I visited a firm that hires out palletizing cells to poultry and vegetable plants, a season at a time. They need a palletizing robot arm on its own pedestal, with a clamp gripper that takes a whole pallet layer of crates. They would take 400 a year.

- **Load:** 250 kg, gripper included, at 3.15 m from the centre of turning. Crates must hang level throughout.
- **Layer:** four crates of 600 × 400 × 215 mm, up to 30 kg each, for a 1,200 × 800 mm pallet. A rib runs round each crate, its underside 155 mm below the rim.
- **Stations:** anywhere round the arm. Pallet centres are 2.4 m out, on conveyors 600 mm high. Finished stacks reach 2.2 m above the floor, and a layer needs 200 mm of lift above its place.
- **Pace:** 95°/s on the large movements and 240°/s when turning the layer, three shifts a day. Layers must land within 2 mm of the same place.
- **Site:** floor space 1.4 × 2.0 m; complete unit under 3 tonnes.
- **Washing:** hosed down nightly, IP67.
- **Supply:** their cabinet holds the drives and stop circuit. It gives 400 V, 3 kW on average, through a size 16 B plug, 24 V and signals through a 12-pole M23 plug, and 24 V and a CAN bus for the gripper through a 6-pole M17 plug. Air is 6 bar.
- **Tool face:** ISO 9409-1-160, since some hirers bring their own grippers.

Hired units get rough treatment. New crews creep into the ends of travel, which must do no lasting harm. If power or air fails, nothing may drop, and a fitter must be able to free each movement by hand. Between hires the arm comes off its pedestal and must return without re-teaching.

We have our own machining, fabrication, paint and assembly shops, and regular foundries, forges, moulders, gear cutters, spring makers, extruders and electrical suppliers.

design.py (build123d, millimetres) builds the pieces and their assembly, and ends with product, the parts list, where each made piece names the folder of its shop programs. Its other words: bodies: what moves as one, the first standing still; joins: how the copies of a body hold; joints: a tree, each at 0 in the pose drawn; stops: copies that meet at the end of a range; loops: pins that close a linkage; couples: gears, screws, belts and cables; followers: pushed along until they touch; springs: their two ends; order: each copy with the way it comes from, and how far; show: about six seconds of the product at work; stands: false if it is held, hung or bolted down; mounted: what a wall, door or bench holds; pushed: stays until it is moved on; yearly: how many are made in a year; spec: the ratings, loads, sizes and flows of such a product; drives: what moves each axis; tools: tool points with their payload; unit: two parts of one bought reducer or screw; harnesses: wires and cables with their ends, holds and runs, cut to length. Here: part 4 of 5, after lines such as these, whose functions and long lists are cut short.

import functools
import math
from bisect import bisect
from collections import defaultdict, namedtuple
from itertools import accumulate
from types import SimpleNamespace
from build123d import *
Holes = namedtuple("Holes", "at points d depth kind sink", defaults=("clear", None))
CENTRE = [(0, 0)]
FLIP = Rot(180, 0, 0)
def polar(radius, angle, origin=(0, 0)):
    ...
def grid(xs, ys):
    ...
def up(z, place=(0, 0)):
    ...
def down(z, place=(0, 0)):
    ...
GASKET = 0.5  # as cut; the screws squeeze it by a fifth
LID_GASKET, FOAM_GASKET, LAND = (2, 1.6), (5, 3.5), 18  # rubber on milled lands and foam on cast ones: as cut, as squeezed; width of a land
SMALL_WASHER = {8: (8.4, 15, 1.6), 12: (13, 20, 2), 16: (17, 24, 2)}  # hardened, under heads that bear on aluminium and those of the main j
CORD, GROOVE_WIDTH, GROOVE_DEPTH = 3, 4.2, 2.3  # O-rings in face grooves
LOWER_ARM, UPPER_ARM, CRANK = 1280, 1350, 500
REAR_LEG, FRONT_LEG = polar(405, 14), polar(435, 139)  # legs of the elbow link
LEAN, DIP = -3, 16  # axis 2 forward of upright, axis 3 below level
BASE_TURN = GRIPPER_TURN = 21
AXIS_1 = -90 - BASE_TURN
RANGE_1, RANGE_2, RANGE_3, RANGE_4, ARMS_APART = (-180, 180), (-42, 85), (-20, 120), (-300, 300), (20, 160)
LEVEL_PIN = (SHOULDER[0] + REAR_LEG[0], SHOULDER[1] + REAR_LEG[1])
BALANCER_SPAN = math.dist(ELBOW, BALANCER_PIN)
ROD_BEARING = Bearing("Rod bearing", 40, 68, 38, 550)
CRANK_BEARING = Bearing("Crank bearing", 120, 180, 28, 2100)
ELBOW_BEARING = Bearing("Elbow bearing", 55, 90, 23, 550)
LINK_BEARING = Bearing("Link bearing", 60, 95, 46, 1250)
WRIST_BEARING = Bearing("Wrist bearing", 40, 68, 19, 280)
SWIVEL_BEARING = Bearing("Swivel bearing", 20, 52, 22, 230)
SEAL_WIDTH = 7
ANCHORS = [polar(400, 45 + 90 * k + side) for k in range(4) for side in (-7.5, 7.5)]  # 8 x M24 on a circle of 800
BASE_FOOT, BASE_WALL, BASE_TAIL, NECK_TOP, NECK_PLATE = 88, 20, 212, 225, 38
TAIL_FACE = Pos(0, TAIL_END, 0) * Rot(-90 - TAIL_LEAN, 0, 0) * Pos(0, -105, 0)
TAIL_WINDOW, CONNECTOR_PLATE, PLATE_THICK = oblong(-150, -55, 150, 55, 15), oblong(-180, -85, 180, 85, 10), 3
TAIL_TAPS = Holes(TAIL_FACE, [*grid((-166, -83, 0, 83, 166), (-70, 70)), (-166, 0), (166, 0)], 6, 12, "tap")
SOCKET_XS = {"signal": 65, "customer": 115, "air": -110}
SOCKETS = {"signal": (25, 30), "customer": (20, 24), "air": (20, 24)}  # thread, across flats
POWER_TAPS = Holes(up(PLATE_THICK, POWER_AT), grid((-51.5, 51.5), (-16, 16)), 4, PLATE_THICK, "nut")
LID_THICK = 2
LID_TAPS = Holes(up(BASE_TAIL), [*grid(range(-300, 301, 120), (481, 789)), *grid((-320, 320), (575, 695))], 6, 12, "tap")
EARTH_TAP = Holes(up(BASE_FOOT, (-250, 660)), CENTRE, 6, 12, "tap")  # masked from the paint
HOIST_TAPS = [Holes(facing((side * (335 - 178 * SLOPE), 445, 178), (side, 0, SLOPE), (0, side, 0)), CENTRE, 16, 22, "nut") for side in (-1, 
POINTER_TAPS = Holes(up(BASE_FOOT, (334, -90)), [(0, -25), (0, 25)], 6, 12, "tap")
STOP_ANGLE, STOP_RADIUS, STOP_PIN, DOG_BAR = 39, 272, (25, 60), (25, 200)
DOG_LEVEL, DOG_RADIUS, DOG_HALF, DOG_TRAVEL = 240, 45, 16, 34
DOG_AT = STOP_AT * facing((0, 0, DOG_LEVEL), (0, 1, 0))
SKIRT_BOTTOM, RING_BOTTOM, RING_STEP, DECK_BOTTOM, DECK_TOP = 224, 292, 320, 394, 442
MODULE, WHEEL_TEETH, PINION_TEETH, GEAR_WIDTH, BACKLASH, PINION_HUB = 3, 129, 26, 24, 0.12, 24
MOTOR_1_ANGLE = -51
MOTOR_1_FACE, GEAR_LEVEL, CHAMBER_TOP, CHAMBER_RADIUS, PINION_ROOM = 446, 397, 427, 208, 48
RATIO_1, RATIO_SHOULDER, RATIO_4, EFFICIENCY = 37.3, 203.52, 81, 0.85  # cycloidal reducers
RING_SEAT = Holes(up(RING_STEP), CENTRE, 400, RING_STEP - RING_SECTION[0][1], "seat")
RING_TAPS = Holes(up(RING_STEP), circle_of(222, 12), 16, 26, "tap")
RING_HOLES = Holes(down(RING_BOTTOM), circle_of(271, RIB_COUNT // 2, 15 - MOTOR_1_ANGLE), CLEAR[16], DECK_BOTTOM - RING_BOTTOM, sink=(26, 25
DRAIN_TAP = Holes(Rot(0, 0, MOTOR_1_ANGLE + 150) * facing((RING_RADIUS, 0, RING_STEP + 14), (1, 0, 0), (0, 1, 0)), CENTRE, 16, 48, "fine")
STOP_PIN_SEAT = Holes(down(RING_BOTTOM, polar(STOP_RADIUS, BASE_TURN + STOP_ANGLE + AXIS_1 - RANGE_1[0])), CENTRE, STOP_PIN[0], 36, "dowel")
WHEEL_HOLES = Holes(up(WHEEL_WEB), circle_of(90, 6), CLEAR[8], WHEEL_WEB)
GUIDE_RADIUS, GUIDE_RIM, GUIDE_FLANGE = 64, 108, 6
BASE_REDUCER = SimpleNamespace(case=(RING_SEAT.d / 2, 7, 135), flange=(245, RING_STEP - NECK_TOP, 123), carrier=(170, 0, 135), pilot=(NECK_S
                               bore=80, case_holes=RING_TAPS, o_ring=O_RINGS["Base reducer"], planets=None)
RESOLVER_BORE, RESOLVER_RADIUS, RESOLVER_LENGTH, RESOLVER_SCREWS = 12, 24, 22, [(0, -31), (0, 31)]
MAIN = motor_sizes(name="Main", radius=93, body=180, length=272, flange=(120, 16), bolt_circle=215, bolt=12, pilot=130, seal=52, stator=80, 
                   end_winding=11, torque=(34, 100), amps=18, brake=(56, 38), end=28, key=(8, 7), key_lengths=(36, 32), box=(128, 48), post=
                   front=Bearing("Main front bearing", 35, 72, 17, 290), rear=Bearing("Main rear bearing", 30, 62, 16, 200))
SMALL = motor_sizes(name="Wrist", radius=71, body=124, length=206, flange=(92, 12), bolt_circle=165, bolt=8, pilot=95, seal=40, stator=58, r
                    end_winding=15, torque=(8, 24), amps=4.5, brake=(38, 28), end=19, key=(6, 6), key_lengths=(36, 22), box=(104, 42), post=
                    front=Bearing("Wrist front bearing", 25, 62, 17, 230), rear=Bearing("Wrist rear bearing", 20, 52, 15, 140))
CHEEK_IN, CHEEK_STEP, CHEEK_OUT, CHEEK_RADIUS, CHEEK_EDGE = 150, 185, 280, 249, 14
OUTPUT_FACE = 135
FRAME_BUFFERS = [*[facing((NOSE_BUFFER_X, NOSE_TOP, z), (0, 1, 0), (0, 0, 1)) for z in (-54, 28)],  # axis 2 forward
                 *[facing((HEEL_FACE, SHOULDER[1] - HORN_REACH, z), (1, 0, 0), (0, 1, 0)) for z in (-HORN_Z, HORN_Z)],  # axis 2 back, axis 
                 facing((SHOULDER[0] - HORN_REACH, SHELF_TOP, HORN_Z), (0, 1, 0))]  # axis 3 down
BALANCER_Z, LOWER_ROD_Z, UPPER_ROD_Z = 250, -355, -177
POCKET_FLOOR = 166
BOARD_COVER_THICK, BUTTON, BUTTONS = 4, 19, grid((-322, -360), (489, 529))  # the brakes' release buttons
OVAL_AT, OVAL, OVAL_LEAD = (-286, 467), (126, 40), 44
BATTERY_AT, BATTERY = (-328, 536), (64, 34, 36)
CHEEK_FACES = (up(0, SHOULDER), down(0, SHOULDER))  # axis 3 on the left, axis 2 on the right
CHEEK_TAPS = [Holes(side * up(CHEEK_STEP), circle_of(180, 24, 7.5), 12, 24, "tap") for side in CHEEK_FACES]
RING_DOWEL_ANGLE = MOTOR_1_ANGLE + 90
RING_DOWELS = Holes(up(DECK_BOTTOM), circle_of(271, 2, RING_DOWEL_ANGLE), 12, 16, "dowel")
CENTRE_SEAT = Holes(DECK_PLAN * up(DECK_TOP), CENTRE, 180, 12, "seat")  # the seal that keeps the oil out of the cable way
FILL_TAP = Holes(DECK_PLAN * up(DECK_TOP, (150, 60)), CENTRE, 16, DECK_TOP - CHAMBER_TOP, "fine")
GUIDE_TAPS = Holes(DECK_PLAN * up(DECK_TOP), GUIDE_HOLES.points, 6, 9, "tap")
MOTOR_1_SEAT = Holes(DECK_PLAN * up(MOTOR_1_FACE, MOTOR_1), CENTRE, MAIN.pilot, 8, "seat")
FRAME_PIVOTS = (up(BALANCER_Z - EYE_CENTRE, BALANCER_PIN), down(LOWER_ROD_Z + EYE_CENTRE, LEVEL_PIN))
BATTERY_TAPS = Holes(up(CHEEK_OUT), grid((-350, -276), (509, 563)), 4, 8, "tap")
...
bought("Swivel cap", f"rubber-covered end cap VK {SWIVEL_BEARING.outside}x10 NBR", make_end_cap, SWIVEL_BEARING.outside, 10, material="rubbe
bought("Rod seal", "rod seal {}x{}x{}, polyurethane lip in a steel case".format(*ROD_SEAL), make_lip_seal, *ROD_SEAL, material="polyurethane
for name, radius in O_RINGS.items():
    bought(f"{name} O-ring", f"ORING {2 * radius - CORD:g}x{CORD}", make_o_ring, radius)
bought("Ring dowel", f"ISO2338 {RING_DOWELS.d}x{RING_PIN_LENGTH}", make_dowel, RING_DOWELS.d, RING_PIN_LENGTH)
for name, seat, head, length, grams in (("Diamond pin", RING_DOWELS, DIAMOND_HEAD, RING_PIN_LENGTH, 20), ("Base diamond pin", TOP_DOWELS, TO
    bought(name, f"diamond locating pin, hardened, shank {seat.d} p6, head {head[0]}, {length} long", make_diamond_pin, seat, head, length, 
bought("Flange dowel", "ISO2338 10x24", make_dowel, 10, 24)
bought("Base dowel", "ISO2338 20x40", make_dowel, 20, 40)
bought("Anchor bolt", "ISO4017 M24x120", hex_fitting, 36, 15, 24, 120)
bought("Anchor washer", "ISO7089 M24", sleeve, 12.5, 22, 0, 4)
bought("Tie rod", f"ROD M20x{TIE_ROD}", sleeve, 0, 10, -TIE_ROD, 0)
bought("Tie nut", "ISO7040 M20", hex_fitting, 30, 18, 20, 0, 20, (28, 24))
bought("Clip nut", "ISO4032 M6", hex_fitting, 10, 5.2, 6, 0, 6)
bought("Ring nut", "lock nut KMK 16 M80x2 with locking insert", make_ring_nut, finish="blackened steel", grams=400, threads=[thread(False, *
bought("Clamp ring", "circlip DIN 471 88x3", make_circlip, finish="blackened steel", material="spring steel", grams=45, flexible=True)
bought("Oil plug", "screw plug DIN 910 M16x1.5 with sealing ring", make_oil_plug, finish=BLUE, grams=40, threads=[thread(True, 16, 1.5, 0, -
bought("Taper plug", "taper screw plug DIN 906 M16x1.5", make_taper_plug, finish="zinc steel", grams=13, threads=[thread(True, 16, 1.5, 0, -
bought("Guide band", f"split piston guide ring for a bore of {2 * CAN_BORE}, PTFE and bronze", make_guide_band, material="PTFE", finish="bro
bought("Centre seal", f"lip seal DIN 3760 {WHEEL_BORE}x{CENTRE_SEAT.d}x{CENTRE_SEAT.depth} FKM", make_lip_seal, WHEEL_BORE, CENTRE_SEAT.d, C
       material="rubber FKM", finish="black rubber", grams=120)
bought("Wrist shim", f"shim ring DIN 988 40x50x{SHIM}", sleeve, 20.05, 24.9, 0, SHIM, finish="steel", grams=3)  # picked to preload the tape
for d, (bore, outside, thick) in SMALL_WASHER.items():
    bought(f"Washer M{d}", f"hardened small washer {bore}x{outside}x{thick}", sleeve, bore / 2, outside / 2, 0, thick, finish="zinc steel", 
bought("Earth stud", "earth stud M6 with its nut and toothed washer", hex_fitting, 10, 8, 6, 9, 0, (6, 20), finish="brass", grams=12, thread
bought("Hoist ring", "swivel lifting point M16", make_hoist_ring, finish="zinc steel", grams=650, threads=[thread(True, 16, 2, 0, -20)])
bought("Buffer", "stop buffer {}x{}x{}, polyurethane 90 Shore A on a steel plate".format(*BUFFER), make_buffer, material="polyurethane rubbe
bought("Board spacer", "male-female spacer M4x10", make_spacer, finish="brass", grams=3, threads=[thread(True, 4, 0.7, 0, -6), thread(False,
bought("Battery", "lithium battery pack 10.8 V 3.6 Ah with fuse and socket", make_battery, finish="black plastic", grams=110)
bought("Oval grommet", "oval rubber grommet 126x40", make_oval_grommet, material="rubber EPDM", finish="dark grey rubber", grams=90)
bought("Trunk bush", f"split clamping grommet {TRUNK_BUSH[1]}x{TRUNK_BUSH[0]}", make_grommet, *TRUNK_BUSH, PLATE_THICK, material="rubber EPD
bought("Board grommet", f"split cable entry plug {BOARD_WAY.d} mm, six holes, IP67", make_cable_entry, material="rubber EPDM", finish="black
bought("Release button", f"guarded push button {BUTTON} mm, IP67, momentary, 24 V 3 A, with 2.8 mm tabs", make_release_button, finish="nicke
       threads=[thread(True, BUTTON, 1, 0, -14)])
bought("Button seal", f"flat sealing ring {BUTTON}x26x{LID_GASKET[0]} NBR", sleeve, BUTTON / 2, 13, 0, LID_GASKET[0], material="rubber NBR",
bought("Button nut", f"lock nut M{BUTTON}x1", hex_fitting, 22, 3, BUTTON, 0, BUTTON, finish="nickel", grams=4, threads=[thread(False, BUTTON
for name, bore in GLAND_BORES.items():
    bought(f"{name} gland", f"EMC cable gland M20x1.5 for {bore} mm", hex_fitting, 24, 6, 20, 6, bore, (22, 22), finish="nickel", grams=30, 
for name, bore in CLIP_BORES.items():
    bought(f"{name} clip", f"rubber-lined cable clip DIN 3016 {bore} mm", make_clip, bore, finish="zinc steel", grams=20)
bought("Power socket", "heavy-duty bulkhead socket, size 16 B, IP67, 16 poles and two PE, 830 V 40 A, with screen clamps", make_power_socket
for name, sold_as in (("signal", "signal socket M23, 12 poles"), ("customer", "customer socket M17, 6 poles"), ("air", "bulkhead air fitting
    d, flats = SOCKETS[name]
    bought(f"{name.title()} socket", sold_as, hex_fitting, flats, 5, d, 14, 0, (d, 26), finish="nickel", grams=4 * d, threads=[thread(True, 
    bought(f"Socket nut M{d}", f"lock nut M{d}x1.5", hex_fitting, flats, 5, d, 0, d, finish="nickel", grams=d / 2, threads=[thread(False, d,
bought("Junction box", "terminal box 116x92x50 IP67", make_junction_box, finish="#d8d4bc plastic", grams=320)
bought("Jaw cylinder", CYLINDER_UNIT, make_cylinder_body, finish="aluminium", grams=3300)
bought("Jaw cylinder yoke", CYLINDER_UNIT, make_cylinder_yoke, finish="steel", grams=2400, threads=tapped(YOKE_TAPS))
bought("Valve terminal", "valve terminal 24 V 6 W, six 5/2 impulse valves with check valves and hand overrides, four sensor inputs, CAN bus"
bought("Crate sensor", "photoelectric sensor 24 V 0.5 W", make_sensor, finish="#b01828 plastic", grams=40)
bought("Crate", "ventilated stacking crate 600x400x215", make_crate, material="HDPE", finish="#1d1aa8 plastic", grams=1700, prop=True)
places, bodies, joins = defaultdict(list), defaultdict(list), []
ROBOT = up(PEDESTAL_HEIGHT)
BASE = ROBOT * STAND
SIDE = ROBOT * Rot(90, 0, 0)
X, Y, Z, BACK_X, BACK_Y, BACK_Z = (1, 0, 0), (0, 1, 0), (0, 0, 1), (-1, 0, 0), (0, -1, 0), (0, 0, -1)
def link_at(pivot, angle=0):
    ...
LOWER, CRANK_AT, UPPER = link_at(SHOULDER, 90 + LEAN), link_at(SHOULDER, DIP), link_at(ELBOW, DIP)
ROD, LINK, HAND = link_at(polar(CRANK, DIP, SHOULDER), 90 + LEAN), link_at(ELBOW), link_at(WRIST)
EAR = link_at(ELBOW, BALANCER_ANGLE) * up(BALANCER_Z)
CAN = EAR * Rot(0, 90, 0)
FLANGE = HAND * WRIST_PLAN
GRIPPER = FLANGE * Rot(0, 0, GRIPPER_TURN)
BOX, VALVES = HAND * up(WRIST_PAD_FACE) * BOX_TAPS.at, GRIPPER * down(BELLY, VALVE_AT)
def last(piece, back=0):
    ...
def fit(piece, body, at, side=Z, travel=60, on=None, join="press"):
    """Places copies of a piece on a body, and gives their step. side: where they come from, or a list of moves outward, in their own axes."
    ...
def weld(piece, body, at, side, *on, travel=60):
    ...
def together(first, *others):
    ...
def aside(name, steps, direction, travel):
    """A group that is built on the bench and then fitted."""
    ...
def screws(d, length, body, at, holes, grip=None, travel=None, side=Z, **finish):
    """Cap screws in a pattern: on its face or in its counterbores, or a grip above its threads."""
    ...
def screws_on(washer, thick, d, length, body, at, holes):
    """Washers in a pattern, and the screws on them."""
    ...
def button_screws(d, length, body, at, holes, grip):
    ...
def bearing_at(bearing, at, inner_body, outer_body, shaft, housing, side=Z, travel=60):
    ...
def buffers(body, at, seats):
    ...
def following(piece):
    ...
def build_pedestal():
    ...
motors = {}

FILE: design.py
def build_motor(axis, m, body, at, gear, spin=0):
    """A servo motor with its pinion, built on the bench."""
    name, rotor, shaft_at = m.name, f"rotor {axis}", at * Rot(0, 0, spin)
    housing, shaft = following(f"{name} motor housing"), following(f"{name} motor shaft")
    steps = [fit(f"{name} motor housing", body, at),
             fit(f"{name} stator", body, at, travel=m.body, on=housing, join="glue"),
             *aside(f"shaft {axis}", [fit(f"{name} motor shaft", rotor, shaft_at),
                                      fit(f"{name} rotor", rotor, at, travel=m.length, on=shaft),
                                      bearing_at(m.front, at * up(m.front_at), rotor, body, shaft, None, BACK_Z, 80),
                                      bearing_at(m.rear, at * up(m.rear_at), rotor, body, shaft, None, Z, 90)], way(at), m.length),
             fit(f"{name} shaft seal", body, at * up(-4), BACK_Z, on=housing),  # its lip faces the oil
             fit(f"{name} wave washer", body, at * up(m.rear_at + m.rear.width), travel=90),
             fit(f"{name} motor shield", body, at, travel=90),  # on flange sealant
             screws(5, 16, body, at, m.shield_holes),
             fit("Earth stud", body, at * m.earth_tap.at, travel=90),
             fit(f"{name} brake key", rotor, shaft_at * key_seats(m)[1], travel=20),
             together(fit(f"{name} brake", body, at * up(m.shield_top), travel=70), fit(f"{name} brake disc", rotor, shaft_at * up(m.shield_top), on=shaft)),
             screws(5, m.brake[1] + 12, body, at, m.brake_taps, m.brake[1]),
             together(fit("Resolver stator", body, at * up(m.brake_top), travel=30), fit("Resolver rotor", rotor, at * up(m.brake_top), on=shaft)),
             screws(4, 10, body, at, Holes(up(m.brake_top), RESOLVER_SCREWS, 4, 9), 3),
             fit("Resolver washer", rotor, at * up(m.tip + 0.5), travel=20),
             screws(5, 10, rotor, at, m.tip_tap, 1.7),
             fit(f"{name} key", rotor, shaft_at * key_seats(m)[0], travel=20),
             fit(gear, rotor, shaft_at * up(m.gear_from), BACK_Z, on=shaft),
             fit(f"{name} end washer", rotor, at * down(m.gear_from), travel=20),
             screws(6, 20, rotor, at, m.end_tap, 5)]
    motors[axis] = SimpleNamespace(sizes=m, at=at, body=body, gear=last(gear), stator=last(f"{name} stator"), rotor=last(f"{name} rotor"), brake=last(f"{name} brake"),
                                   resolver=last("Resolver stator"), stud=last("Earth stud"))
    return [fit(f"{name} motor O-ring", body, at * up(-GROOVE_DEPTH / 2), travel=20), *aside(f"motor {axis}", steps, way(at), 300),
            *screws_on(f"Washer M{m.bolt}", SMALL_WASHER[m.bolt][2], m.bolt, 35 if m is MAIN else 25, body, at, m.flange_holes)]


def close_motor(axis):
    """Cover and glands are threaded onto the cables before these get their plug housings; once they are plugged, the cover slides down and the glands are tightened."""
    motor = motors[axis]
    m, body, at = motor.sizes, motor.body, motor.at
    kinds, seats = (f"{m.name} gland", "Signal gland"), [at * place for place in spots(m.gland_holes)]
    cover = [fit(f"{m.name} motor cover", body, at), together(*[fit(kind, body, seat, travel=20) for kind, seat in zip(kinds, seats)])]
    motor.glands = list(zip(cover[-1]["put"], seats))
    return [fit(f"{m.name} motor gasket", body, at * up(m.shield_top), travel=80), *aside(f"cover {axis}", cover, way(at), 80),
            screws(6, m.length - m.shield_top + 2, body, at, m.cover_holes)]

def build_turret():
    output, wheel = BASE * up(NECK_TOP), ROBOT * Rot(0, 0, MOTOR_1_ANGLE)
    dowel, diamond = (ROBOT * place for place in spots(RING_DOWELS, -RING_DOWELS.depth))
    steps = [fit("Gear housing", "frame", ROBOT),
             fit("Taper plug", "frame", ROBOT * DRAIN_TAP.at * up(-1), travel=20),
             fit("Stop pin", "frame", ROBOT * STOP_PIN_SEAT.at * up(-STOP_PIN_SEAT.depth), on="Gear housing-1"),
             fit("Base reducer O-ring", "frame", ROBOT * RING_SEAT.at * up(GROOVE_DEPTH / 2), travel=90),
             together(fit("Base reducer case", "frame", ROBOT * up(NECK_TOP), travel=200), fit("Base reducer carrier", "base", output),
                      fit("Base reducer input", "wheel", wheel * up(NECK_TOP))),
             screws(16, 50, "frame", ROBOT, RING_TAPS, BASE_REDUCER.flange[2] - BASE_REDUCER.flange[1]),
             fit("Gear wheel", "wheel", wheel * up(GEAR_LEVEL)),
             screws(8, 25, "wheel", wheel * up(GEAR_LEVEL), WHEEL_HOLES),
             fit("Deck O-ring", "frame", ROBOT * up(DECK_BOTTOM - GROOVE_DEPTH / 2)),
             fit("Deck screw O-ring", "frame", [ROBOT * mouth * up(-GROOVE_DEPTH / 2) for mouth in deck_screw_mouths()]),
             fit("Ring dowel", "frame", dowel, on="Gear housing-1"),
             fit("Diamond pin", "frame", diamond * Rot(0, 0, RING_DOWEL_ANGLE), on="Gear housing-1"),
             fit("Frame", "frame", SIDE, Y, 100),
             *screws_on("Washer M16", SMALL_WASHER[16][2], 16, 100, "frame", ROBOT, RING_HOLES),
             fit("Centre seal", "frame", SIDE * CENTRE_SEAT.at * up(-CENTRE_SEAT.depth), on="Frame-1"),
             fit("Taper plug", "frame", SIDE * FILL_TAP.at, travel=20),
             *aside("base", [fit("Base", "base", BASE), fit("Stop dog", "stop dog", BASE * DOG_AT, BACK_Y, 100),
                             fit("Dog bar", "base", BASE * DOG_AT * up(-DOG_BAR[1] / 2), travel=200, on="Base-1")], list(BACK_Z), 100),
             screws(20, 70, "base", output, CARRIER_1_TAPS, NECK_PLATE)]
    plate, guide = BASE * TAIL_FACE * up(FOAM_GASKET[1]), ROBOT * up(DECK_TOP)
    sockets = [fit("Connector plate", "base", plate),
               fit("Power socket", "base", plate * POWER_TAPS.at),
               screws(4, 8, "base", plate, POWER_TAPS, 4),
               together(*[fit(f"{name.title()} socket", "base", plate * up(PLATE_THICK, (x, 0))) for name, x in SOCKET_XS.items()]),
               together(*[fit(f"Socket nut M{SOCKETS[name][0]}", "base", plate * down(0, (x, 0))) for name, x in SOCKET_XS.items()])]
    return [*aside("turret", steps, list(Z), 200),
            *[fit(piece, "base", BASE * up(BASE_FOOT + lift, anchor), [(0, 0, 250), (2 * anchor[0], 2 * anchor[1], 0)]) for anchor in ANCHORS for piece,
              lift in (("Anchor washer", 0), ("Anchor bolt", 4))],
            fit("Plate gasket", "base", BASE * TAIL_FACE),
            *aside("sockets", sockets, way(plate), 60),
            screws(6, 16, "base", BASE, TAIL_TAPS, FOAM_GASKET[1] + PLATE_THICK),
            fit("Earth stud", "base", BASE * EARTH_TAP.at, travel=140),
            fit("Earth stud", "frame", SIDE * DECK_EARTH_TAP.at),
            *[fit("Hoist ring", "base", BASE * tap.at) for tap in HOIST_TAPS],
            fit("Calibration bracket", "base", BASE * POINTER_TAPS.at * Rot(0, 0, -90), Y),
            screws(6, 12, "base", BASE, POINTER_TAPS, PLATE_THICK),
            fit("Cable guide", "frame", guide, travel=230),
            fit("Guide lid", "frame", guide * up(GUIDE_FLANGE)),
            screws(6, 16, "frame", SIDE, GUIDE_TAPS, GUIDE_FLANGE + PLATE_THICK),
            *buffers("frame", SIDE, FRAME_BUFFERS),
            fit("Frame bracket", "frame", SIDE * NOSE_TAPS.at),
            screws(6, 12, "frame", SIDE, NOSE_TAPS, TIE_THICK),
            *build_motor(1, MAIN, "frame", SIDE * MOTOR_1_SEAT.at * Rot(0, 0, -90), "Pinion", 90 + MOTOR_1_ANGLE + 180 / PINION_TEETH)]


def build_shoulder():
    seat = CRANK_SEAT.at * up(-CRANK_SEAT.depth)
    steps = aside("lower arm", [fit("Lower arm", "lower arm", LOWER),
                                *buffers("lower arm", LOWER, [ARM_BUFFER]),
                                bearing_at(CRANK_BEARING, LOWER * seat, "crank", "lower arm", None, "Lower arm-1"),
                                fit("Crank", "crank", CRANK_AT, travel=200)], list(Z), 500)
    steps.append(fit("Crank O-ring", "crank", CRANK_AT * up(OUTPUT_FACE - GROOVE_DEPTH / 2), travel=180))
    for axis, body, link, side, turn in ((2, "lower arm", LOWER * FLIP, 1, 180), (3, "crank", CRANK_AT, 0, 0)):
        cheek = SIDE * CHEEK_FACES[side] * Rot(0, 0, turn)
        cover, carrier = cheek * up(CHEEK_OUT + GASKET), link * up(OUTPUT_FACE)
        steps += [fit("Output O-ring", body, carrier * up(-GROOVE_DEPTH / 2), travel=180),
                  fit("Shoulder reducer O-ring", "frame", cheek * up(CHEEK_STEP + GROOVE_DEPTH / 2), travel=110),
                  together(fit("Shoulder reducer case", "frame", cheek * up(OUTPUT_FACE), travel=180), fit("Shoulder reducer carrier", body, carrier)),
                  screws(12, 50, "frame", SIDE, CHEEK_TAPS[side], SHOULDER_REDUCER.flange[2] - SHOULDER_REDUCER.flange[1]),
                  *screws_on("Washer M16", SMALL_WASHER[16][2], 16, 140, body, carrier, CARRIER_HOLES),
                  fit("Cover gasket", "frame", cheek * up(CHEEK_OUT)),
                  fit("Shoulder cover", "frame", cover),
                  screws(8, 30, "frame", cover, COVER_HOLES, finish=BLUE),
                  fit("Oil plug", "frame", [cover * place for place in spots(OIL_TAPS)], travel=20),
                  *build_motor(axis, MAIN, "frame", cover * up(COVER_FACE) * Rot(0, 0, -90), "Shoulder reducer input")]
    return steps


def tie_brackets(piece, body, arm, hatches):
    return [fit(piece, body, [arm * hatch * up(TIE_THICK) * FLIP for hatch in hatches], BACK_Z, 130),
            fit("Hatch cover", body, [arm * hatch * up(TIE_THICK) for hatch in hatches], travel=20),
            together(*[screws(6, 12, body, arm, hatch_taps(hatch), TIE_THICK + LID_THICK) for hatch in hatches])]


def build_upper_arm():
    """The tapered bearings are packed with grease for life, and sealed on both sides."""
    steps = [fit("Upper arm", "upper arm", UPPER)]
    for side in (UPPER, UPPER * FLIP):
        steps += [fit("Spacer seal", "upper arm", side * down(SPACER_HALF), BACK_Z, on="Upper arm-1"),
                  fit("Wrist end cap", "upper arm", side * up(TIP_IN, TIP_BORE.points[0]), on="Upper arm-1")]
    steps.append(fit("Elbow spacer", "lower arm", UPPER, travel=110))
    for seats, bearing, seal, inner_body in ((ELBOW_SEATS, ELBOW_BEARING, "Elbow seal", "lower arm"), (TIP_SEATS, WRIST_BEARING, "Wrist seal", "wrist")):
        for seat in seats:
            floor = UPPER * spots(seat, -seat.depth)[0]
            steps += [bearing_at(bearing, floor, inner_body, "upper arm", None, "Upper arm-1"), fit(seal, "upper arm", floor * up(bearing.width), on="Upper arm-1")]
    steps = aside("upper arm", steps, way(LOWER, X), 250)
    for name, side in (("Left journal", LINK), ("Right journal", LINK * FLIP)):
        steps += [fit(name, "lower arm", side, travel=110, on="Lower arm-1"), fit("Ring nut", "lower arm", side * up(FORK_OUT), travel=240)]
    ends = (("crank", ROD), ("upper arm", ROD * Pos(LOWER_ARM, 0)))
    steps += aside("parallel rod", [fit("Parallel rod", "parallel rod", ROD),
                                    *[bearing_at(ROD_BEARING, end * up(-ROD_BEARING.width / 2), body, "parallel rod", None, "Parallel rod-1") for body,
                                      end in ends]], way(CRANK_AT, X), 200)
    for body, end in ends:
        steps += [fit("Fork pin", body, end, travel=120), fit("Pin sleeve", body, end, BACK_Z), screws(12, 45, body, end, FORK_PIN_TAPS[0], 25)]
    return steps


def build_wrist():
    output = GRIPPER * up(FLANGE_THICK)
    steps = [fit("Wrist housing", "wrist", HAND),
             fit("Wrist reducer O-ring", "wrist", HAND * BOWL_SEAT.at * up(GROOVE_DEPTH / 2)),
             together(fit("Wrist reducer case", "wrist", FLANGE * up(FLANGE_THICK), BACK_Z, 80), fit("Wrist reducer carrier", "flange", output)),
             screws(10, 40, "wrist", HAND, BOWL_TAPS, WRIST_REDUCER.flange[2] - WRIST_REDUCER.flange[1]),
             fit("Tool flange", "flange", GRIPPER, BACK_Z),
             screws(12, 30, "flange", GRIPPER, FLANGE_HOLES),
             *[fit("Taper plug", "wrist", HAND * tap.at, travel=20) for tap in GREASE_TAPS],
             *build_motor(4, SMALL, "wrist", HAND * MOTOR_4_SEAT.at * Rot(0, 0, 180), "Wrist reducer input"),
             fit("Box bracket", "wrist", HAND * up(WRIST_PAD_FACE)),
             screws(6, 12, "wrist", HAND, WRIST_PAD_TAPS, BOX_TAPS.depth),
             fit("Junction box", "wrist", BOX),
             screws(4, 16, "wrist", HAND * up(WRIST_PAD_FACE), BOX_TAPS, 11)]
    steps = aside("wrist", steps, way(UPPER, BACK_X), 200)
    for side in (HAND, HAND * FLIP):
        steps += [fit("Wrist shim", "wrist", side * up(TIP_OUT - SEAL_WIDTH), travel=70), fit("Wrist stub", "wrist", side, travel=90, on="Wrist housing-1"),
                  screws(6, 16, "wrist", side, STUB_HOLES)]
    return steps


def pivot(face, body):
    """The pin and screw of a rod end."""
    return [fit("Pivot pin", body, face, travel=90), screws(16, 90, body, face, Holes(up(PIVOT_PIN[-1][1]), CENTRE, 16, 0))]


def build_levelling_rod(body, start, span, ends, direction):
    """ends: the lug's face and its body, at each end."""
    eyes = [place * (FLIP if way(face)[1] > 0 else Pos()) for place, (face, _) in zip((start, start * Pos(span, 0) * Rot(0, 0, 180)), ends)]
    tube = f"{body.capitalize()} tube"
    steps = [fit(tube, body, start * Rot(0, 90, 0)), *[weld("Rod eye", body, eye, BACK_X, last(tube)) for eye in eyes]]
    steps += [bearing_at(ROD_BEARING, face * up(PIVOT_GAP), on, body, None, last("Rod eye", back)) for back, (face, on) in zip((1, 0), ends)]
    steps += [fit("Pivot spacer", on, face, BACK_Z, 20) for face, on in ends]
    return aside(body, steps, direction, 150) + [step for face, on in ends for step in pivot(face, on)]


def build_linkage():
    inner, outer = (LINK * seat.at * up(-seat.depth) for seat in LINK_SEATS)
    return [*aside("elbow link", [fit("Elbow link", "link", LINK),
                                  bearing_at(LINK_BEARING, inner, "lower arm", "link", None, "Elbow link-1"),
                                  fit("Link spacer", "lower arm", inner * FLIP, travel=180),
                                  bearing_at(LINK_BEARING, outer, "lower arm", "link", None, "Elbow link-1")], way(LINK, BACK_Z), 200),
            *build_levelling_rod("lower rod", link_at(LEVEL_PIN, 90 + LEAN) * up(LOWER_ROD_Z), LOWER_ARM,
                                 ((SIDE * FRAME_PIVOTS[1], "frame"), (LINK * LINK_PIVOTS[1], "link")), way(LINK, BACK_Z)),
            *build_levelling_rod("upper rod", HAND * up(UPPER_ROD_Z, FRONT_LEG) * Rot(0, 0, DIP), UPPER_ARM,
                                 ((HAND * WRIST_PIVOT, "wrist"), (LINK * LINK_PIVOTS[0], "link")), list(Z))]


def build_balancer():
    pull, eye = CAN * up(BALANCER_SPAN - round(BALANCER_SPAN)), EAR * Pos(BALANCER_SPAN, 0) * Rot(0, 0, 180)
    seat = up(-ROD_BEARING.width / 2)
    steps = [fit("Balancer tube", "balancer", CAN),
             weld("End wall", "balancer", CAN, Z, "Balancer tube-1"),
             fit("Guide ring", "balancer", CAN, BACK_Z, CAN_BOTTOM, "End wall-1"),
             fit("Clamp ring", "balancer", CAN * up(715), on="Guide ring-1", join="snap"),
             fit("Rod seal", "balancer", CAN * down(ROD_SEAL_AT), travel=CAN_BOTTOM, on="End wall-1"),
             together(*[fit(spring, "balancer", CAN * up(PISTON_FACE + step), BACK_Z, CAN_BOTTOM) for spring, step in SPRING_STEPS.items()]),
             *aside("pull rod", [fit("Pull rod", "balancer rod", pull), weld("Piston", "balancer rod", pull, BACK_Z, "Pull rod-1"),
                                 fit("Guide band", "balancer rod", pull, BACK_Z, on="Piston-1", join="snap")], way(CAN, BACK_Z), PULL_END),
             *aside("balancer cap", [fit("Balancer cap", "balancer", CAN),
                                     weld("Guide tube", "balancer", CAN, Z, "Balancer cap-1"),
                                     weld("Rod eye", "balancer", EAR, BACK_X, "Balancer cap-1"),
                                     fit("Guide bush", "balancer", CAN),
                                     bearing_at(ROD_BEARING, EAR * seat, "lower arm", "balancer", None, last("Rod eye"))], way(CAN, BACK_Z), CAN_BOTTOM),
             *aside("swivel", [fit("Rod plug", "balancer rod", pull),
                               fit("Swivel bearing", "balancer rod", pull * down(SWIVEL_AT), on="Rod plug-1"),
                               fit("Swivel sleeve", "balancer rod", pull),
                               fit("Swivel eye", "balancer rod", eye, BACK_X),
                               screws(20, 60, "balancer rod", pull, Holes(down(SWIVEL_AT), CENTRE, 20, 0), SWIVEL_BEARING.width),
                               fit("Swivel cap", "balancer rod", pull * up(PLUG_FLOOR + 1), BACK_Z, on="Rod plug-1"),
                               bearing_at(ROD_BEARING, eye * seat, "frame", "balancer rod", None, "Swivel eye-1")], way(CAN), 80),
             fit("Pivot spacer", "frame", SIDE * FRAME_PIVOTS[0], BACK_Z, 20)]
    steps = [*aside("balancer", steps, way(SIDE), 200), *pivot(SIDE * FRAME_PIVOTS[0], "frame")]
    washer = JOURNAL_WASHER[-1][1]
    left, right = LINK * up(LEFT_JOURNAL[2] + washer), LINK * down(-RIGHT_JOURNAL[2] - washer)
    return [*steps,
            fit("Journal washer", "lower arm", left * up(-washer)),
            fit("Journal washer", "lower arm", right * FLIP, BACK_Z),
            fit("Tie rod", "lower arm", left * up(27), travel=TIE_ROD),
            *[fit("Tie nut", "lower arm", side) for side in (left, right)],
            fit("Elbow cap", "lower arm", left * up(-6), on="Journal washer-1"),
            fit("Elbow cap", "lower arm", right * up(-11), on="Journal washer-2")]


def build_gripper():
    level = GRIPPER * up(BEAM_TOP - BEAM[1] / 2)
    steps = [fit("Lower plate", "flange", GRIPPER * up(BELLY))]
    for side in (level, level * Rot(0, 0, 180)):
        steps.append(weld("Long beam", "flange", side * Pos(0, LONG_BEAM_Y), Z, "Lower plate-1"))
        for x in (-SHORT_BEAM_X, SHORT_BEAM_X):
            steps += [weld("Short beam", "flange", side * Pos(x, FASCIA_Y - DECK_PLATE - SHORT_BEAM / 2) * Rot(0, 0, 90), Z, last("Long beam"), "Lower plate-1", travel=120),
                      weld("Beam cap", "flange", side * Pos(x, FASCIA_Y - DECK_PLATE) * Rot(-90, 0, 0), Z, last("Short beam"))]
    steps += [weld("End plate", "flange", level * Rot(0, 0, turn) * Pos(0, LONG_BEAM / 2) * Rot(-90, 0, 0), Z, "Long beam-1", "Long beam-2") for turn in (90, 270)]
    steps.append(weld("Upper plate", "flange", GRIPPER * up(BEAM_TOP), Z, "Long beam-1", "Long beam-2"))
    steps += [weld("Bar post", "flange", [GRIPPER * up(BELLY - BAR_POST / 2, (0, y)) * Rot(0, 90, 0) for y in (-BAR_POST_Y, BAR_POST_Y)], X, "Lower plate-1"),
              weld("Centre bar", "flange", GRIPPER * down(BELLY - BAR_POST), Z, "Bar post-1", "Bar post-2")]
    for k, station in enumerate(STATIONS, 1):
        mount, jaw = GRIPPER * station * up(BELLY), f"jaw {k}"
        steps += [together(fit("Jaw cylinder", "flange", mount, BACK_Z), fit("Jaw cylinder yoke", jaw, mount)),
                  screws(8, 80, "flange", mount, CYLINDER_HOLES),
                  fit("Jaw" if k <= 4 else "Side jaw", jaw, mount * YOKE_TAPS.at),
                  button_screws(10, 20, jaw, mount, YOKE_TAPS, JAW_THICK)]
        if k <= 4:
            steps += [fit("Crate sensor", "flange", mount * down(0, SENSOR_AT)), screws(4, 40, "flange", mount, Holes(down(-SENSOR[2], SENSOR_AT), SENSOR_SCREWS, 4, 0))]
    for turn, caps in ((0, places["Beam cap"][:2]), (180, places["Beam cap"][2:])):
        steps += [fit("Fascia", "flange", GRIPPER * Rot(0, 0, turn) * Pos(0, FASCIA_Y, FASCIA_TOP) * Rot(-90, 0, 0)),
                  together(*[button_screws(6, 12, "flange", cap, BEAM_CAP_TAPS, FASCIA_THICK) for cap in caps])]
    clip = GRIPPER * up(HUB_TOP + TRAY_THICK, TRAY_CLIP) * Rot(0, 0, 150)
    tray = [fit("Gripper hub", "flange", GRIPPER),
            fit("Flange dowel", "flange", GRIPPER * spots(HUB_DOWEL, -HUB_DOWEL.depth)[0], on="Gripper hub-1"),
            fit("Cable tray", "flange", GRIPPER * up(HUB_TOP)),
            screws(6, 12, "flange", GRIPPER, HUB_TAPS, TRAY_THICK),
            fit("Tray clip", "flange", clip),
            screws(6, 16, "flange", clip, Holes(up(3), CENTRE, 6, 0)),
            fit("Clip nut", "flange", clip * down(-TRAY_THICK), travel=20)]
    return [*aside("tray", tray, list(BACK_Z), 100), *aside("gripper", steps, list(BACK_Z), 150),
            *screws_on("Washer M12", SMALL_WASHER[12][2], 12, 120, "flange", GRIPPER * up(BEAM_TOP), FLANGE_TAPS)]


def build_electrics():
    return [fit("Board grommet", "frame", SIDE * BOARD_WAY.at, travel=140, on="Frame-1"),
            fit("Board spacer", "frame", [SIDE * place for place in spots(BOARD_TAPS)], travel=130),
            fit("Oval grommet", "frame", SIDE * up(CHEEK_OUT, OVAL_AT), on="Frame-1")]


def deck_clip(name, place):
    tap, moves = DECK_CLIP_TAPS._replace(points=[place]), [(0, 0, 40), (0, place[1], 0)]
    return [fit(f"{name} clip", "frame", SIDE * spots(tap)[0], moves), screws(6, 12, "frame", SIDE, tap, 3, side=moves)]


def build_covers():
    squeezed = LID_GASKET[1]
    cover = SIDE * up(-CHEEK_OUT - squeezed - BOARD_COVER_THICK)
    return [fit("Trunk clip", "base", BASE * BASE_CLIP_TAP.at, travel=200),
            screws(6, 12, "base", BASE, BASE_CLIP_TAP, 3),
            fit("Trunk bush", "frame", places["Guide lid"][0] * up(PLATE_THICK), on="Guide lid-1", join="snap"),
            *[step for name, place in zip(("Left", "Right"), DECK_CLIP_TAPS.points) for step in deck_clip(name, place)],
            fit("Measurement board", "frame", SIDE * BOARD_AT * up(SPACER), travel=130),
            screws(4, 8, "frame", SIDE, BOARD_TAPS, SPACER + BOARD_THICK),
            fit("Valve terminal", "flange", VALVES),
            screws(6, 70, "flange", VALVES, Holes(up(VALVE_SIZE[2]), VALVE_SCREWS, 6, 0)),
            *[step for axis in motors for step in close_motor(axis)],
            *tie_brackets("Lower arm bracket", "lower arm", LOWER, LOWER_HATCHES),
            *tie_brackets("Upper arm bracket", "upper arm", UPPER, UPPER_HATCHES),
            fit("Board gasket", "frame", SIDE * up(-CHEEK_OUT - LID_GASKET[0]), BACK_Z),
            *aside("release unit", [fit("Board cover", "frame", cover), fit("Button seal", "frame", [cover * down(0, place) for place in BUTTONS]),
                                    fit("Release button", "frame", [cover * down(-squeezed, place) for place in BUTTONS]),
                                    fit("Button nut", "frame", [cover * up(BOARD_COVER_THICK, place) for place in BUTTONS])], way(cover, BACK_Z), 60),
            screws(5, 12, "frame", SIDE, BOARD_COVER_TAPS, squeezed + BOARD_COVER_THICK),
            fit("Battery", "frame", SIDE * up(POCKET_FLOOR, BATTERY_AT), travel=130, on="Frame-1", join="glue"),
            fit("Battery gasket", "frame", SIDE * up(CHEEK_OUT)),
            fit("Battery cover", "frame", SIDE * up(CHEEK_OUT + squeezed)),
            screws(4, 10, "frame", SIDE, BATTERY_TAPS, squeezed + PLATE_THICK),
            fit("Base gasket", "base", BASE * LID_TAPS.at),
            fit("Base lid", "base", BASE * LID_TAPS.at * up(squeezed)),
            screws(6, 12, "base", BASE, LID_TAPS, squeezed + PLATE_THICK)]


def load_crates():
    middles = grid((GRIP_X - CRATE[0] / 2, CRATE[0] / 2 - GRIP_X), (GRIP_Y - CRATE[1] / 2, CRATE[1] / 2 - GRIP_Y))
    opened = {name: [JAW_STROKE * v for v in way(GRIPPER * station, Y)] for k, station in enumerate(STATIONS, 1) for name in bodies[f"jaw {k}"]}
    return [{**fit("Crate", "flange", GRIPPER * up(CRATE_TOP, middle), BACK_Z, 250), "aside": opened} for middle in middles]


order = [*build_pedestal(), *build_turret(), *build_shoulder(), *build_upper_arm(), *build_wrist(), *build_linkage(), *build_balancer(), *build_gripper(), *build_electrics(),
         *build_covers(), *load_crates()]

# ================================================================ wiring
BRAKE_AMPS = 0.75
ARM_BUNDLE = 19
PHASE_COLOURS = ("black", "brown", "grey", "green-yellow")
DIN_COLOURS = ("white", "brown", "green", "yellow", "grey", "pink", "blue", "red", "black", "violet")
BUS_CABLE, BUS_NETS, BUS_AMPS = "4x0.34 screened robot cable, twisted pairs", ("TOOL24V", "TOOL0V", "CAN_H", "CAN_L"), (0.4, 0.4, 0.05, 0.05)
BUS_PINS, SENSOR_PINS = (2, 3, 4, 5), (1, 3, 4)  # M12 to CiA 303-1, with the screen on pin 1; M8 to IEC 60947-5-2
LINK_NETS = ("+24V", "GND", "BRAKES", "RELEASE", "TX_P", "TX_N", "RX_P", "RX_N", "PTC0", "PTC4")
BOARD_LEADS = {"J1": (89, 300), "J2": (87, 240), "J3": (86, 200), "J4": (90, 220), "J5": (92, 270), "BT1": (95, 300)}  # free lengths before and behind the entry


def feedback_nets(axis):
    return *[f"{winding}{axis}_{side}" for winding in ("EXC", "SIN", "COS") for side in "PN"], f"BRAKE{axis}", "GND", f"PTC{axis - 1}", f"PTC{axis}"


def plug(on, by, at, local=(0, 0, 0), out=Z, **more):
    return {"on": on, "by": by, "at": point(at, local), "out": way(at, out), **more}


def hold(at, local=(0, 0, 0), along=Z, **by):
    return {**by, "at": point(at, local), "along": way(at, along)}


def clip_hold(name, **more):
    return hold(places[f"{name} clip"][0], clip_centre(CLIP_BORES[name]), Y, by=f"{name} clip-1", **more)


def arm_tie(piece, k, reach):
    """The bracket is tied to the harness through the open hatch, then screwed down."""
    return hold(places[piece][k - 1], (TIE_BAR[0] / 2 - 7, TIE_FOOT - TIE_THICK - ARM_BUNDLE / 2, reach), X, tie=f"{piece}-{k}")


def led(at, *spots_on_way):
    return [point(at, local) for local in spots_on_way]


def cable(kind, d, start, end, nets, amps, colours=DIN_COLOURS, start_pins=range(1, 13), end_pins=range(1, 13)):
    cores = [[net, str(first), str(second), colour, load] for net, first, second, colour, load in zip(nets, start_pins, end_pins, colours, amps)]
    return {"kind": kind, "d": d, "from": start, "to": end, "cores": cores}


def hose(d, start, end):
    return {"kind": f"PU hose {d}x{d - 2}", "d": d, "from": start, "to": end}


def covered(cover, *via):
    return {"via": list(via), "cover": cover}

def motor_branch(harness, axis, power_length, signal_length):
    """The cables of a motor, through their glands, which take their screens, to the stator and its thermistor, the resolver and the brake."""
    motor = motors[axis]
    m, at, nets = motor.sizes, motor.at, feedback_nets(axis)
    fork, power, signal, stator, strip, resolver, brake, thermistor = (f"{name} {axis}" for name in ("fork", "power gland", "signal gland", "stator", "strip", "resolver",
                                                                                                     "brake", "thermistor"))
    housing = {"row": way(at, Y), "fitted_in_place": True}
    socket, contact = ("Powerpole 2x2", {"mm2": 6}) if m is MAIN else ("Mini-Fit 2x2", {})  # the 45 A Powerpole contact is crimped on up to 6 mm2
    harness["ends"] |= {stator: plug(motor.stator, socket, at, (m.post + 6, -m.gland_y, m.gland_z), X, **housing, **contact),
                        thermistor: plug(motor.stator, "JST PA 2", at, (m.post + 1, -m.gland_y, m.gland_z + 8), **housing),
                        resolver: plug(motor.resolver, "JST XH 6", at, (RESOLVER_RADIUS + 5, 0, m.brake_top + 14), X, **housing),
                        brake: plug(motor.brake, "JST XH 2", at, (m.brake[0] + 6, 6, m.brake_top - 10), X, **housing),
                        strip: {"by": "strip", "body": motor.body, **hold(motor.glands[1][1], (0, 0, -18))}}
    harness["holds"] |= {name: hold(place, (0, 0, 12), by=gland, after=f"@cover {axis}") for name, (gland, place) in zip((power, signal), motor.glands)}
    to_stator, to_resolver, to_brake, to_thermistor = (54, 90, 50, 75) if m is MAIN else (56.5, 60, 46, 65)
    harness["runs"] += [covered("blue sleeve", fork, power_length, power) if m is MAIN else [fork, power_length, power], [power, to_stator, stator],
                        [fork, signal_length, signal, 30, strip], [strip, to_resolver, resolver], [strip, to_brake, brake], [strip, to_thermistor, thermistor]]
    kind, d = ("4x6 screened torsion-rated robot cable", 13.9) if m is MAIN else ("4x1 screened robot cable", 7.5)
    phases = (f"U{axis}", f"V{axis}", f"W{axis}", "PE")
    loads = (*[0.03] * 6, BRAKE_AMPS, BRAKE_AMPS, 0.01, 0.01)
    harness["cables"] += [cable(kind, d, "power", stator, phases, (*[m.amps] * 3, 0), PHASE_COLOURS, range(4 * axis - 3, 4 * axis + 1)),
                          cable("10x0.25 screened robot cable, twisted pairs", FEEDBACK_CABLE, f"J{axis + 1}", strip, nets, loads)]
    contacts = [f"{end}.{pin + 1}" for end, pins in ((resolver, 6), (brake, 2), (thermistor, 2)) for pin in range(pins)]
    harness["wires"] += [[net, f"{strip}.{pin}", to, f"0.25 mm2 {colour}", load]
                         for pin, (net, to, colour, load) in enumerate(zip(nets, contacts, DIN_COLOURS, loads), 1)]


def motor_earth(axis):
    """The stator's earth lead bonds the motor's housing to the PE core of its cable."""
    motor = motors[axis]
    m, at = motor.sizes, motor.at
    return {"name": f"Earth {axis}", "after": motor.stud,
            "ends": {"stator": plug(motor.stator, "lead", at, (m.post, 6 - m.gland_y, m.shield_top + 9), Y),
                     "stud": plug(motor.stud, "ring M6", at * m.earth_tap.at, (0, 0, 8), BACK_Y, row=way(at))},
            "runs": [["stator", 34 if m is MAIN else 31, "stud"]], "wires": [["PE", "stator.1", "stud.1", f"{6 if m is MAIN else 1} mm2 green-yellow flex 600 V"]]}


def release_lead(axis):
    """It is plugged into the board before this goes into its pocket; its slack lets the cover stand off while the button is plugged."""
    x, y = BUTTONS[axis - 1]
    return {"name": f"Release {axis}", "after": "Oval grommet-1",
            "ends": {"board": {"board": "Measurement board-1", "ref": f"J{axis + 5}", "keyed": "numbered sleeves"},
                     "button": plug(f"Release button-{axis}", "spade 2.8", places["Release button"][axis - 1], (0, 0, -28), BACK_Z, pitch=7)},
            "runs": [["board", 115, *led(SIDE, (x + (16 if axis % 2 else -16), y, -215)), "button"]],
            "wires": [[net, f"board.{pin}", f"button.{pin}", f"0.25 mm2 {colour}", BRAKE_AMPS] for pin, net, colour in ((1, "BUTTONS", "red"), (2, f"BRAKE{axis}", "blue"))]}


def main_harness():
    sockets = {name: places[f"{name.title()} socket"][0] for name in ("power", *SOCKET_XS)}
    entry = places["Board grommet"][0]
    harness = {
        "name": "Robot", "after": "Oval grommet-1",
        "ends": {**{name: plug(f"{name.title()} socket-1", by, sockets[name], (0, 0, -14), BACK_Z) for name, by in zip(SOCKET_XS, ("M23 12", "M17 6", "fitting"))},
                 "power": plug("Power socket-1", "heavy-duty 18", sockets["power"], (0, 0, -14), BACK_Z, row=way(BASE, X), amps=40),
                 **{ref: {"board": "Measurement board-1", "ref": ref, "keyed": "numbered sleeves", "fitted_in_place": True} for ref in BOARD_LEADS},
                 "earth": plug("Earth stud-1", "ring M6", places["Earth stud"][0], (0, 0, 8), X, row=list(Z)),
                 "frame earth": plug("Earth stud-2", "ring M6", places["Earth stud"][1], (0, 0, 8), (-1, -1, 0), row=list(Z)),
                 "battery": plug("Battery-1", "JST XH 2", places["Battery"][0], (16, 0, BATTERY[2]), fitted_in_place=True),
                 "box bus": plug("Junction box-1", "M12 5", BOX, (-44, BOX_SIZE[1] / 2, 30), Y, exit=way(BOX, (2, 0, -1))),
                 "box air": plug("Junction box-1", "fitting", BOX, (-44, BOX_SIZE[1] / 2, 9), Y)},
        "holds": {**{f"{name.lower()} clip": clip_hold(name, after=f"{name} clip-1") for name in ("Trunk", "Left", "Right")},
                  "bush": hold(places["Trunk bush"][0], by="Trunk bush-1", after="Trunk bush-1"),
                  "oval": hold(places["Oval grommet"][0], (OVAL_LEAD, 0, -5), by="Oval grommet-1"),
                  **{f"entry {k}": hold(entry, (*place, -6), by="Board grommet-1") for k, (place, _) in enumerate(ENTRY_HOLES, 1)},
                  "post": hold(places["Frame bracket"][0], (0, TIE_FOOT + ARM_BUNDLE / 2, POST_TIE - 14), tie="Frame bracket-1"),
                  **{f"lower {k}": arm_tie("Lower arm bracket", k, LOWER_TIE) for k in (1, 2)}, **{f"upper {k}": arm_tie("Upper arm bracket", k, UPPER_TIE) for k in (1, 2)},
                  "fork 1": hold(SIDE, (90, 570, 415), (1, 2, 0)), "fork 2": hold(SIDE, (-270, 540, -530), (-1, 2, 0)), "fork 3": hold(SIDE, (-270, 540, 530), (-1, 2, 0)),
                  "board fork": hold(SIDE, (-105, 526, -75), (-2, -1, -6)), "fork 4": hold(HAND, (-270, 158, WRIST_PAD_FACE - ARM_BUNDLE / 2), X, tie="Box bracket-1")},
        "runs": [covered("ties", "power", 240, "trunk clip"), *[[name, length, "trunk clip"] for name, length in zip(SOCKET_XS, (245, 280, 320))],
                 ["power", 265, "earth"], ["bush", 250, "frame earth"],
                 # the cables lie loose and greased from the clip to the bush, so each takes the twist of axis 1 over this whole length
                 ["trunk clip", 1000, *led(BASE, (0, 330, 35), (-45, 180, 25), (-75, 30, 35), (-40, -40, 110), (0, -10, 220), (0, 0, 320)), "bush"],
                 covered("blue sleeve", "bush", 340, *led(SIDE, (0, 520, 45), (-5, 500, 160)), "left clip", 230, "fork 1"),
                 covered("blue sleeve", "bush", 340, *led(SIDE, (0, 520, -45), (-5, 500, -160)), "right clip", 440, *led(SIDE, (-90, 450, -450)), "fork 2"),
                 covered("blue sleeve", "left clip", 440, *led(SIDE, (-90, 450, 450)), "fork 3"),
                 ["left clip", 290, *led(SIDE, (-50, 460, 315), (-210, 465, 310)), "oval", 155, *led(SIDE, (-260, 495, 225)), "battery"],
                 ["bush", 195, *led(SIDE, (-40, 530, -12)), "board fork"],
                 *[["board fork", before, f"entry {k}", behind, *led(SIDE, (-175, 515, -255)), ref] for k, (ref, (before, behind)) in enumerate(BOARD_LEADS.items(), 1)],
                 covered("braid", "bush", 370, *led(SIDE, (-50, 520, 10), (-160, 480, 10), (-225, 510, 0)), "post", 680, *led(LOWER, (0, 20, -10)), "lower 1", 540, "lower 2",
                         790, *led(LOWER, (1200, 45, 0)), *led(UPPER, (-110, 70, 0), (-250, 135, 0)), "upper 1", 655, "upper 2",
                         730, *led(UPPER, (-1230, 20, 0)), *led(HAND, (-30, 90, 10), (-160, 165, 90)), "fork 4"),
                 ["fork 4", 130, "box bus"], ["fork 4", 150, "box air"]],
        "wires": [["PE", f"power.{pin}", f"{stud}.1", "6 mm2 green-yellow flex 600 V"] for pin, stud in ((17, "earth"), (18, "frame earth"))],
        "cables": [cable("10x0.5 screened robot cable, twisted pairs", LINK_CABLE, "signal", "J1", LINK_NETS, (0.2, 3.2, 3, BRAKE_AMPS, *[0.05] * 6)),
                   cable("2x0.25 cable", BATTERY_CABLE, "battery", "BT1", ("VBAT", "GND"), (0.05, 0.05), ("red", "black")),
                   cable(BUS_CABLE, 6.5, "customer", "box bus", BUS_NETS, BUS_AMPS, end_pins=BUS_PINS), hose(8, "air", "box air")]}
    for axis, lengths in enumerate(((165, 190), (140, 155), (150, 145), (290, 260)), 1):
        motor_branch(harness, axis, *lengths)
    return harness


def tool_harness():
    """From the junction box, round the cable tray in a spiral that takes up 300 degrees each way, down to the valves."""
    spiral = [(*polar(140 + 2.5 * k, 30 * k - 60), HUB_TOP + TRAY_THICK + max(8, 26 - 6 * k)) for k in range(36)]
    return {"name": "Tool", "after": "Oval grommet-1",
            "ends": {"box bus": plug("Junction box-1", "M12 5", BOX, (-24, -BOX_SIZE[1] / 2, 30), BACK_Y),
                     "box air": plug("Junction box-1", "fitting", BOX, (-4, -BOX_SIZE[1] / 2, 30), BACK_Y),
                     "valve bus": plug("Valve terminal-1", "M12 5", VALVES, (-9, 0, 0), BACK_Z), "valve air": plug("Valve terminal-1", "fitting", VALVES, (11, 0, 0), BACK_Z)},
            "holds": {"fork": hold(HAND, (-364, -100, 160), Y), "tab": hold(HAND, (-252, -200, WRIST_PAD_FACE - 8.5), X, tie="Box bracket-1"), "clip": clip_hold("Tray"),
                      "drop": hold(GRIPPER, (DROP_AT[0], -8, -60), (0, 1, -4))},
            "runs": [["box bus", 75, "fork"], ["box air", 117, "fork"], ["drop", 105, "valve bus"], ["drop", 145, "valve air"],
                     covered("spiral", "fork", 195, *led(HAND, (-350, -185, 130)), "tab", 3750, *led(FLANGE, *spiral), "clip", 225, *led(GRIPPER, (255, -55, 30)), "drop")],
            "cables": [cable(BUS_CABLE, 6.5, "box bus", "valve bus", BUS_NETS, BUS_AMPS, DIN_COLOURS, BUS_PINS, BUS_PINS), hose(8, "box air", "valve air")]}


def valve_line(name, unit, line, side, across, drop, length):
    """A hose or a sensor's cable, from a port in that side of the valve terminal; the long ones are tied to the lower plate."""
    port = (VALVE_AT[0] + (side[0] * VALVE_SIZE[0] / 2 or across), VALVE_AT[1] + (side[1] * VALVE_SIZE[1] / 2 or across), BELLY - drop)
    harness = {"name": name, "after": "Valve terminal-1", "ends": {"valves": plug("Valve terminal-1", unit["by"], GRIPPER, port, side, keyed="numbered sleeves"), "unit": unit},
               "runs": [["valves", length, "unit"]], "cables": [line]}
    if side == BACK_X:
        harness["holds"] = {"tie": hold(GRIPPER, (TIE_ROW, across, BELLY - line["d"] / 2 - 0.3), X, tie="Lower plate-1")}
        harness["runs"] = [["valves", 314 if unit["by"] == "fitting" else 282, "tie", length, "unit"]]
    return harness


def jaw_hoses(k, side, across, *lengths):
    """The hose that opens a jaw and the one that shuts it, side by side."""
    mount, apart = places["Jaw cylinder"][k - 1], PORT_PITCH / 4
    ports = [plug(f"Jaw cylinder-{k}", "fitting", mount, (right * apart, -CYLINDER_BACK, -CYLINDER[2] / 2), BACK_Y) for right in (-1, 1)]
    return [valve_line(f"Jaw {k} {job}", port, hose(6, "valves", "unit"), side, across + right * apart * (side[1] - side[0]), 32, length)
            for job, port, right, length in zip(("open", "shut"), ports, (-1, 1), lengths)]


def sensor_cable(k, side, across, length):
    sensor = plug(f"Crate sensor-{k}", "M8 3", places["Crate sensor"][k - 1], (0, SENSOR[1] / 2, 12), Y, keyed="numbered sleeves")
    line = cable("3x0.25 cable", 4, "valves", "unit", ("TOOL24V", "TOOL0V", f"CRATE{k}"), (0.03, 0.03, 0.01), ("brown", "blue", "black"), SENSOR_PINS, SENSOR_PINS)
    return valve_line(f"Sensor {k}", sensor, line, side, across, 12, length)


# Rails, all from the controller's cabinet, which holds the servo drivers, the contactors and the stop circuit; the stop cuts the motor supply and BRAKES.
#   U, V, W, PE of each axis: 400 V; 18 A on axes 1 to 3, 4.5 A on axis 4; in a screened cable from the power socket to each stator and its housing's stud.
#   Base and frame have a PE wire each.
#   +24V: 0.2 A; from the signal socket to J1 of the measurement board: its logic, its converters and the resolvers' excitation. It reaches no brake.
#   BRAKES: 24 V, 3 A while the motors are on; through J1, a fuse and a diode for each axis to J2 to J5, whose cables reach each brake and resolver.
#   RELEASE: 24 V, live only while the cabinet's key switch stands at brake release or the fitter's battery is on the signal socket; through J1 and J6 to J9 to the four buttons in the board's cover.
#   PTC0 to PTC4: the four thermistors in series, through J2 to J5 and J1 to the controller, which stops the drives.
#   VBAT: 10.8 V from the battery to its socket BT1; it keeps the count of turns, at 0.15 mA for over two years.
#   TOOL24V (0.4 A), the CAN bus and air at 6 bar: from the customer sockets through the junction box to the valve terminal, which works six jaws and reads four sensors.
harnesses = [main_harness(), tool_harness(), *map(motor_earth, motors), *map(release_lead, motors),
             *jaw_hoses(1, Y, 40, 177, 177), *jaw_hoses(2, BACK_X, 2 * PORT_PITCH, 305, 283), *jaw_hoses(3, BACK_X, -2 * PORT_PITCH, 283, 305),
             *jaw_hoses(4, BACK_Y, 40, 177, 177), *jaw_hoses(5, BACK_X, 0, 325, 325), *jaw_hoses(6, X, 20, 154, 154),
             sensor_cable(1, Y, -30, 240), sensor_cable(2, BACK_X, PORT_PITCH, 475), sensor_cable(3, BACK_X, -PORT_PITCH, 355), sensor_cable(4, X, -45, 345)]


# ================================================================ motion
def hinge(name, on, moves, at, side=Z, **more):
    return {"name": name, "type": "hinge", "on": on, "moves": moves, "at": point(at), "axis": way(at, side), **more}


def loop(first, second, at):
    return {"between": [first, second], "at": point(at), "axis": way(at)}


def drive(axis, ratio, reducer_rating, speed):
    """What the motor gives through its gearing, as far as the reducer bears it."""
    motor = motors[axis]
    rated, peak = (min(math.floor(torque * ratio * EFFICIENCY), share * reducer_rating) for torque, share in zip(motor.sizes.torque, (1, 2.5)))
    return {"joint": f"axis {axis}", "by": [motor.stator, motor.rotor], "rated": rated, "peak": peak, "speed": speed, "brake": True}


JAWS = [f"jaw {k}" for k in range(1, len(STATIONS) + 1)]
joints = [hinge("axis 1", "base", "frame", ROBOT * up(RING_STEP), range=[end - AXIS_1 for end in RANGE_1]),
          {**hinge("stop dog", "base", "stop dog", BASE * DOG_AT, range=[-DOG_TRAVEL, DOG_TRAVEL]), "type": "slide"},
          hinge("axis 2", "frame", "lower arm", LOWER * up(-CHEEK_STEP), range=[end - LEAN for end in RANGE_2]),
          hinge("axis 3", "frame", "crank", CRANK_AT * up(CHEEK_STEP), range=[end - DIP for end in RANGE_3], after={"axis 2": 50 - LEAN}),
          hinge("elbow", "lower arm", "upper arm", UPPER),
          hinge("crank pin", "crank", "parallel rod", ROD),
          hinge("link pivot", "lower arm", "link", LINK * up(sum(LINK_HUB) / 2)),
          hinge("lower rod pin", "frame", "lower rod", SIDE * up(LOWER_ROD_Z, LEVEL_PIN)),
          hinge("upper rod pin", "link", "upper rod", LINK * up(UPPER_ROD_Z, FRONT_LEG)),
          hinge("wrist pivot", "upper arm", "wrist", HAND),
          hinge("balancer ear", "lower arm", "balancer", EAR),
          {**hinge("balancer stroke", "balancer", "balancer rod", CAN * up(SPRING_SEAT)), "type": "slide"},
          hinge("axis 4", "wrist", "flange", FLANGE * up(BOWL_BOTTOM), range=[end - GRIPPER_TURN for end in RANGE_4]),
          hinge("wheel", "frame", "wheel", ROBOT * up(RING_STEP)),
          *[hinge(f"rotor {axis}", motor.body, f"rotor {axis}", motor.at * up(motor.sizes.body / 2)) for axis, motor in motors.items()],
          *[{**hinge(jaw, "flange", jaw, mount * Pos(0, -CYLINDER_BACK / 2, -CYLINDER[2] / 2), Y, range=[0, JAW_STROKE]), "type": "slide"} for jaw,
            mount in zip(JAWS, places["Jaw cylinder"])]]


def copies(piece):
    solid = makers[piece]()
    return [place * solid for place in places[piece]]


if __name__ == "__main__":
    assembly = Compound(children=[
        *copies("Pedestal foot"),  # Pedestal foot
        *copies("Pedestal leg"),  # Pedestal leg
        *copies("Long rail"),  # Long rail
        *copies("Cross rail"),  # Cross rail
        *copies("Bearer"),  # Bearer
        *copies("Front rail"),  # Front rail
        *copies("Pedestal top"),  # Pedestal top
        *copies("Pedestal panel"),  # Pedestal panel
        *copies("Base"),  # Base
        *copies("Base lid"),  # Base lid
        *copies("Base gasket"),  # Base gasket
        *copies("Plate gasket"),  # Plate gasket
        *copies("Stop dog"),  # Stop dog
        *copies("Stop pin"),  # Stop pin
        *copies("Dog bar"),  # Dog bar
        *copies("Connector plate"),  # Connector plate
        *copies("Calibration bracket"),  # Calibration bracket
        *copies("Gear housing"),  # Gear housing
        *copies("Gear wheel"),  # Gear wheel
        *copies("Pinion"),  # Pinion
        *copies("Cable guide"),  # Cable guide
        *copies("Guide lid"),  # Guide lid
        *copies("Frame"),  # Frame
        *copies("Shoulder cover"),  # Shoulder cover
        *copies("Cover gasket"),  # Cover gasket
        *copies("Board cover"),  # Board cover
        *copies("Board gasket"),  # Board gasket
        *copies("Battery cover"),  # Battery cover
        *copies("Battery gasket"),  # Battery gasket
        *copies("Measurement board"),  # Measurement board
        *copies("Main motor housing"),  # Main motor housing
        *copies("Main motor shield"),  # Main motor shield
        *copies("Main motor shaft"),  # Main motor shaft
        *copies("Main motor cover"),  # Main motor cover
        *copies("Main motor gasket"),  # Main motor gasket
        *copies("Wrist motor housing"),  # Wrist motor housing
        *copies("Wrist motor shield"),  # Wrist motor shield
        *copies("Wrist motor shaft"),  # Wrist motor shaft
        *copies("Wrist motor cover"),  # Wrist motor cover
        *copies("Wrist motor gasket"),  # Wrist motor gasket
        *copies("Lower arm"),  # Lower arm
        *copies("Crank"),  # Crank
        *copies("Parallel rod"),  # Parallel rod
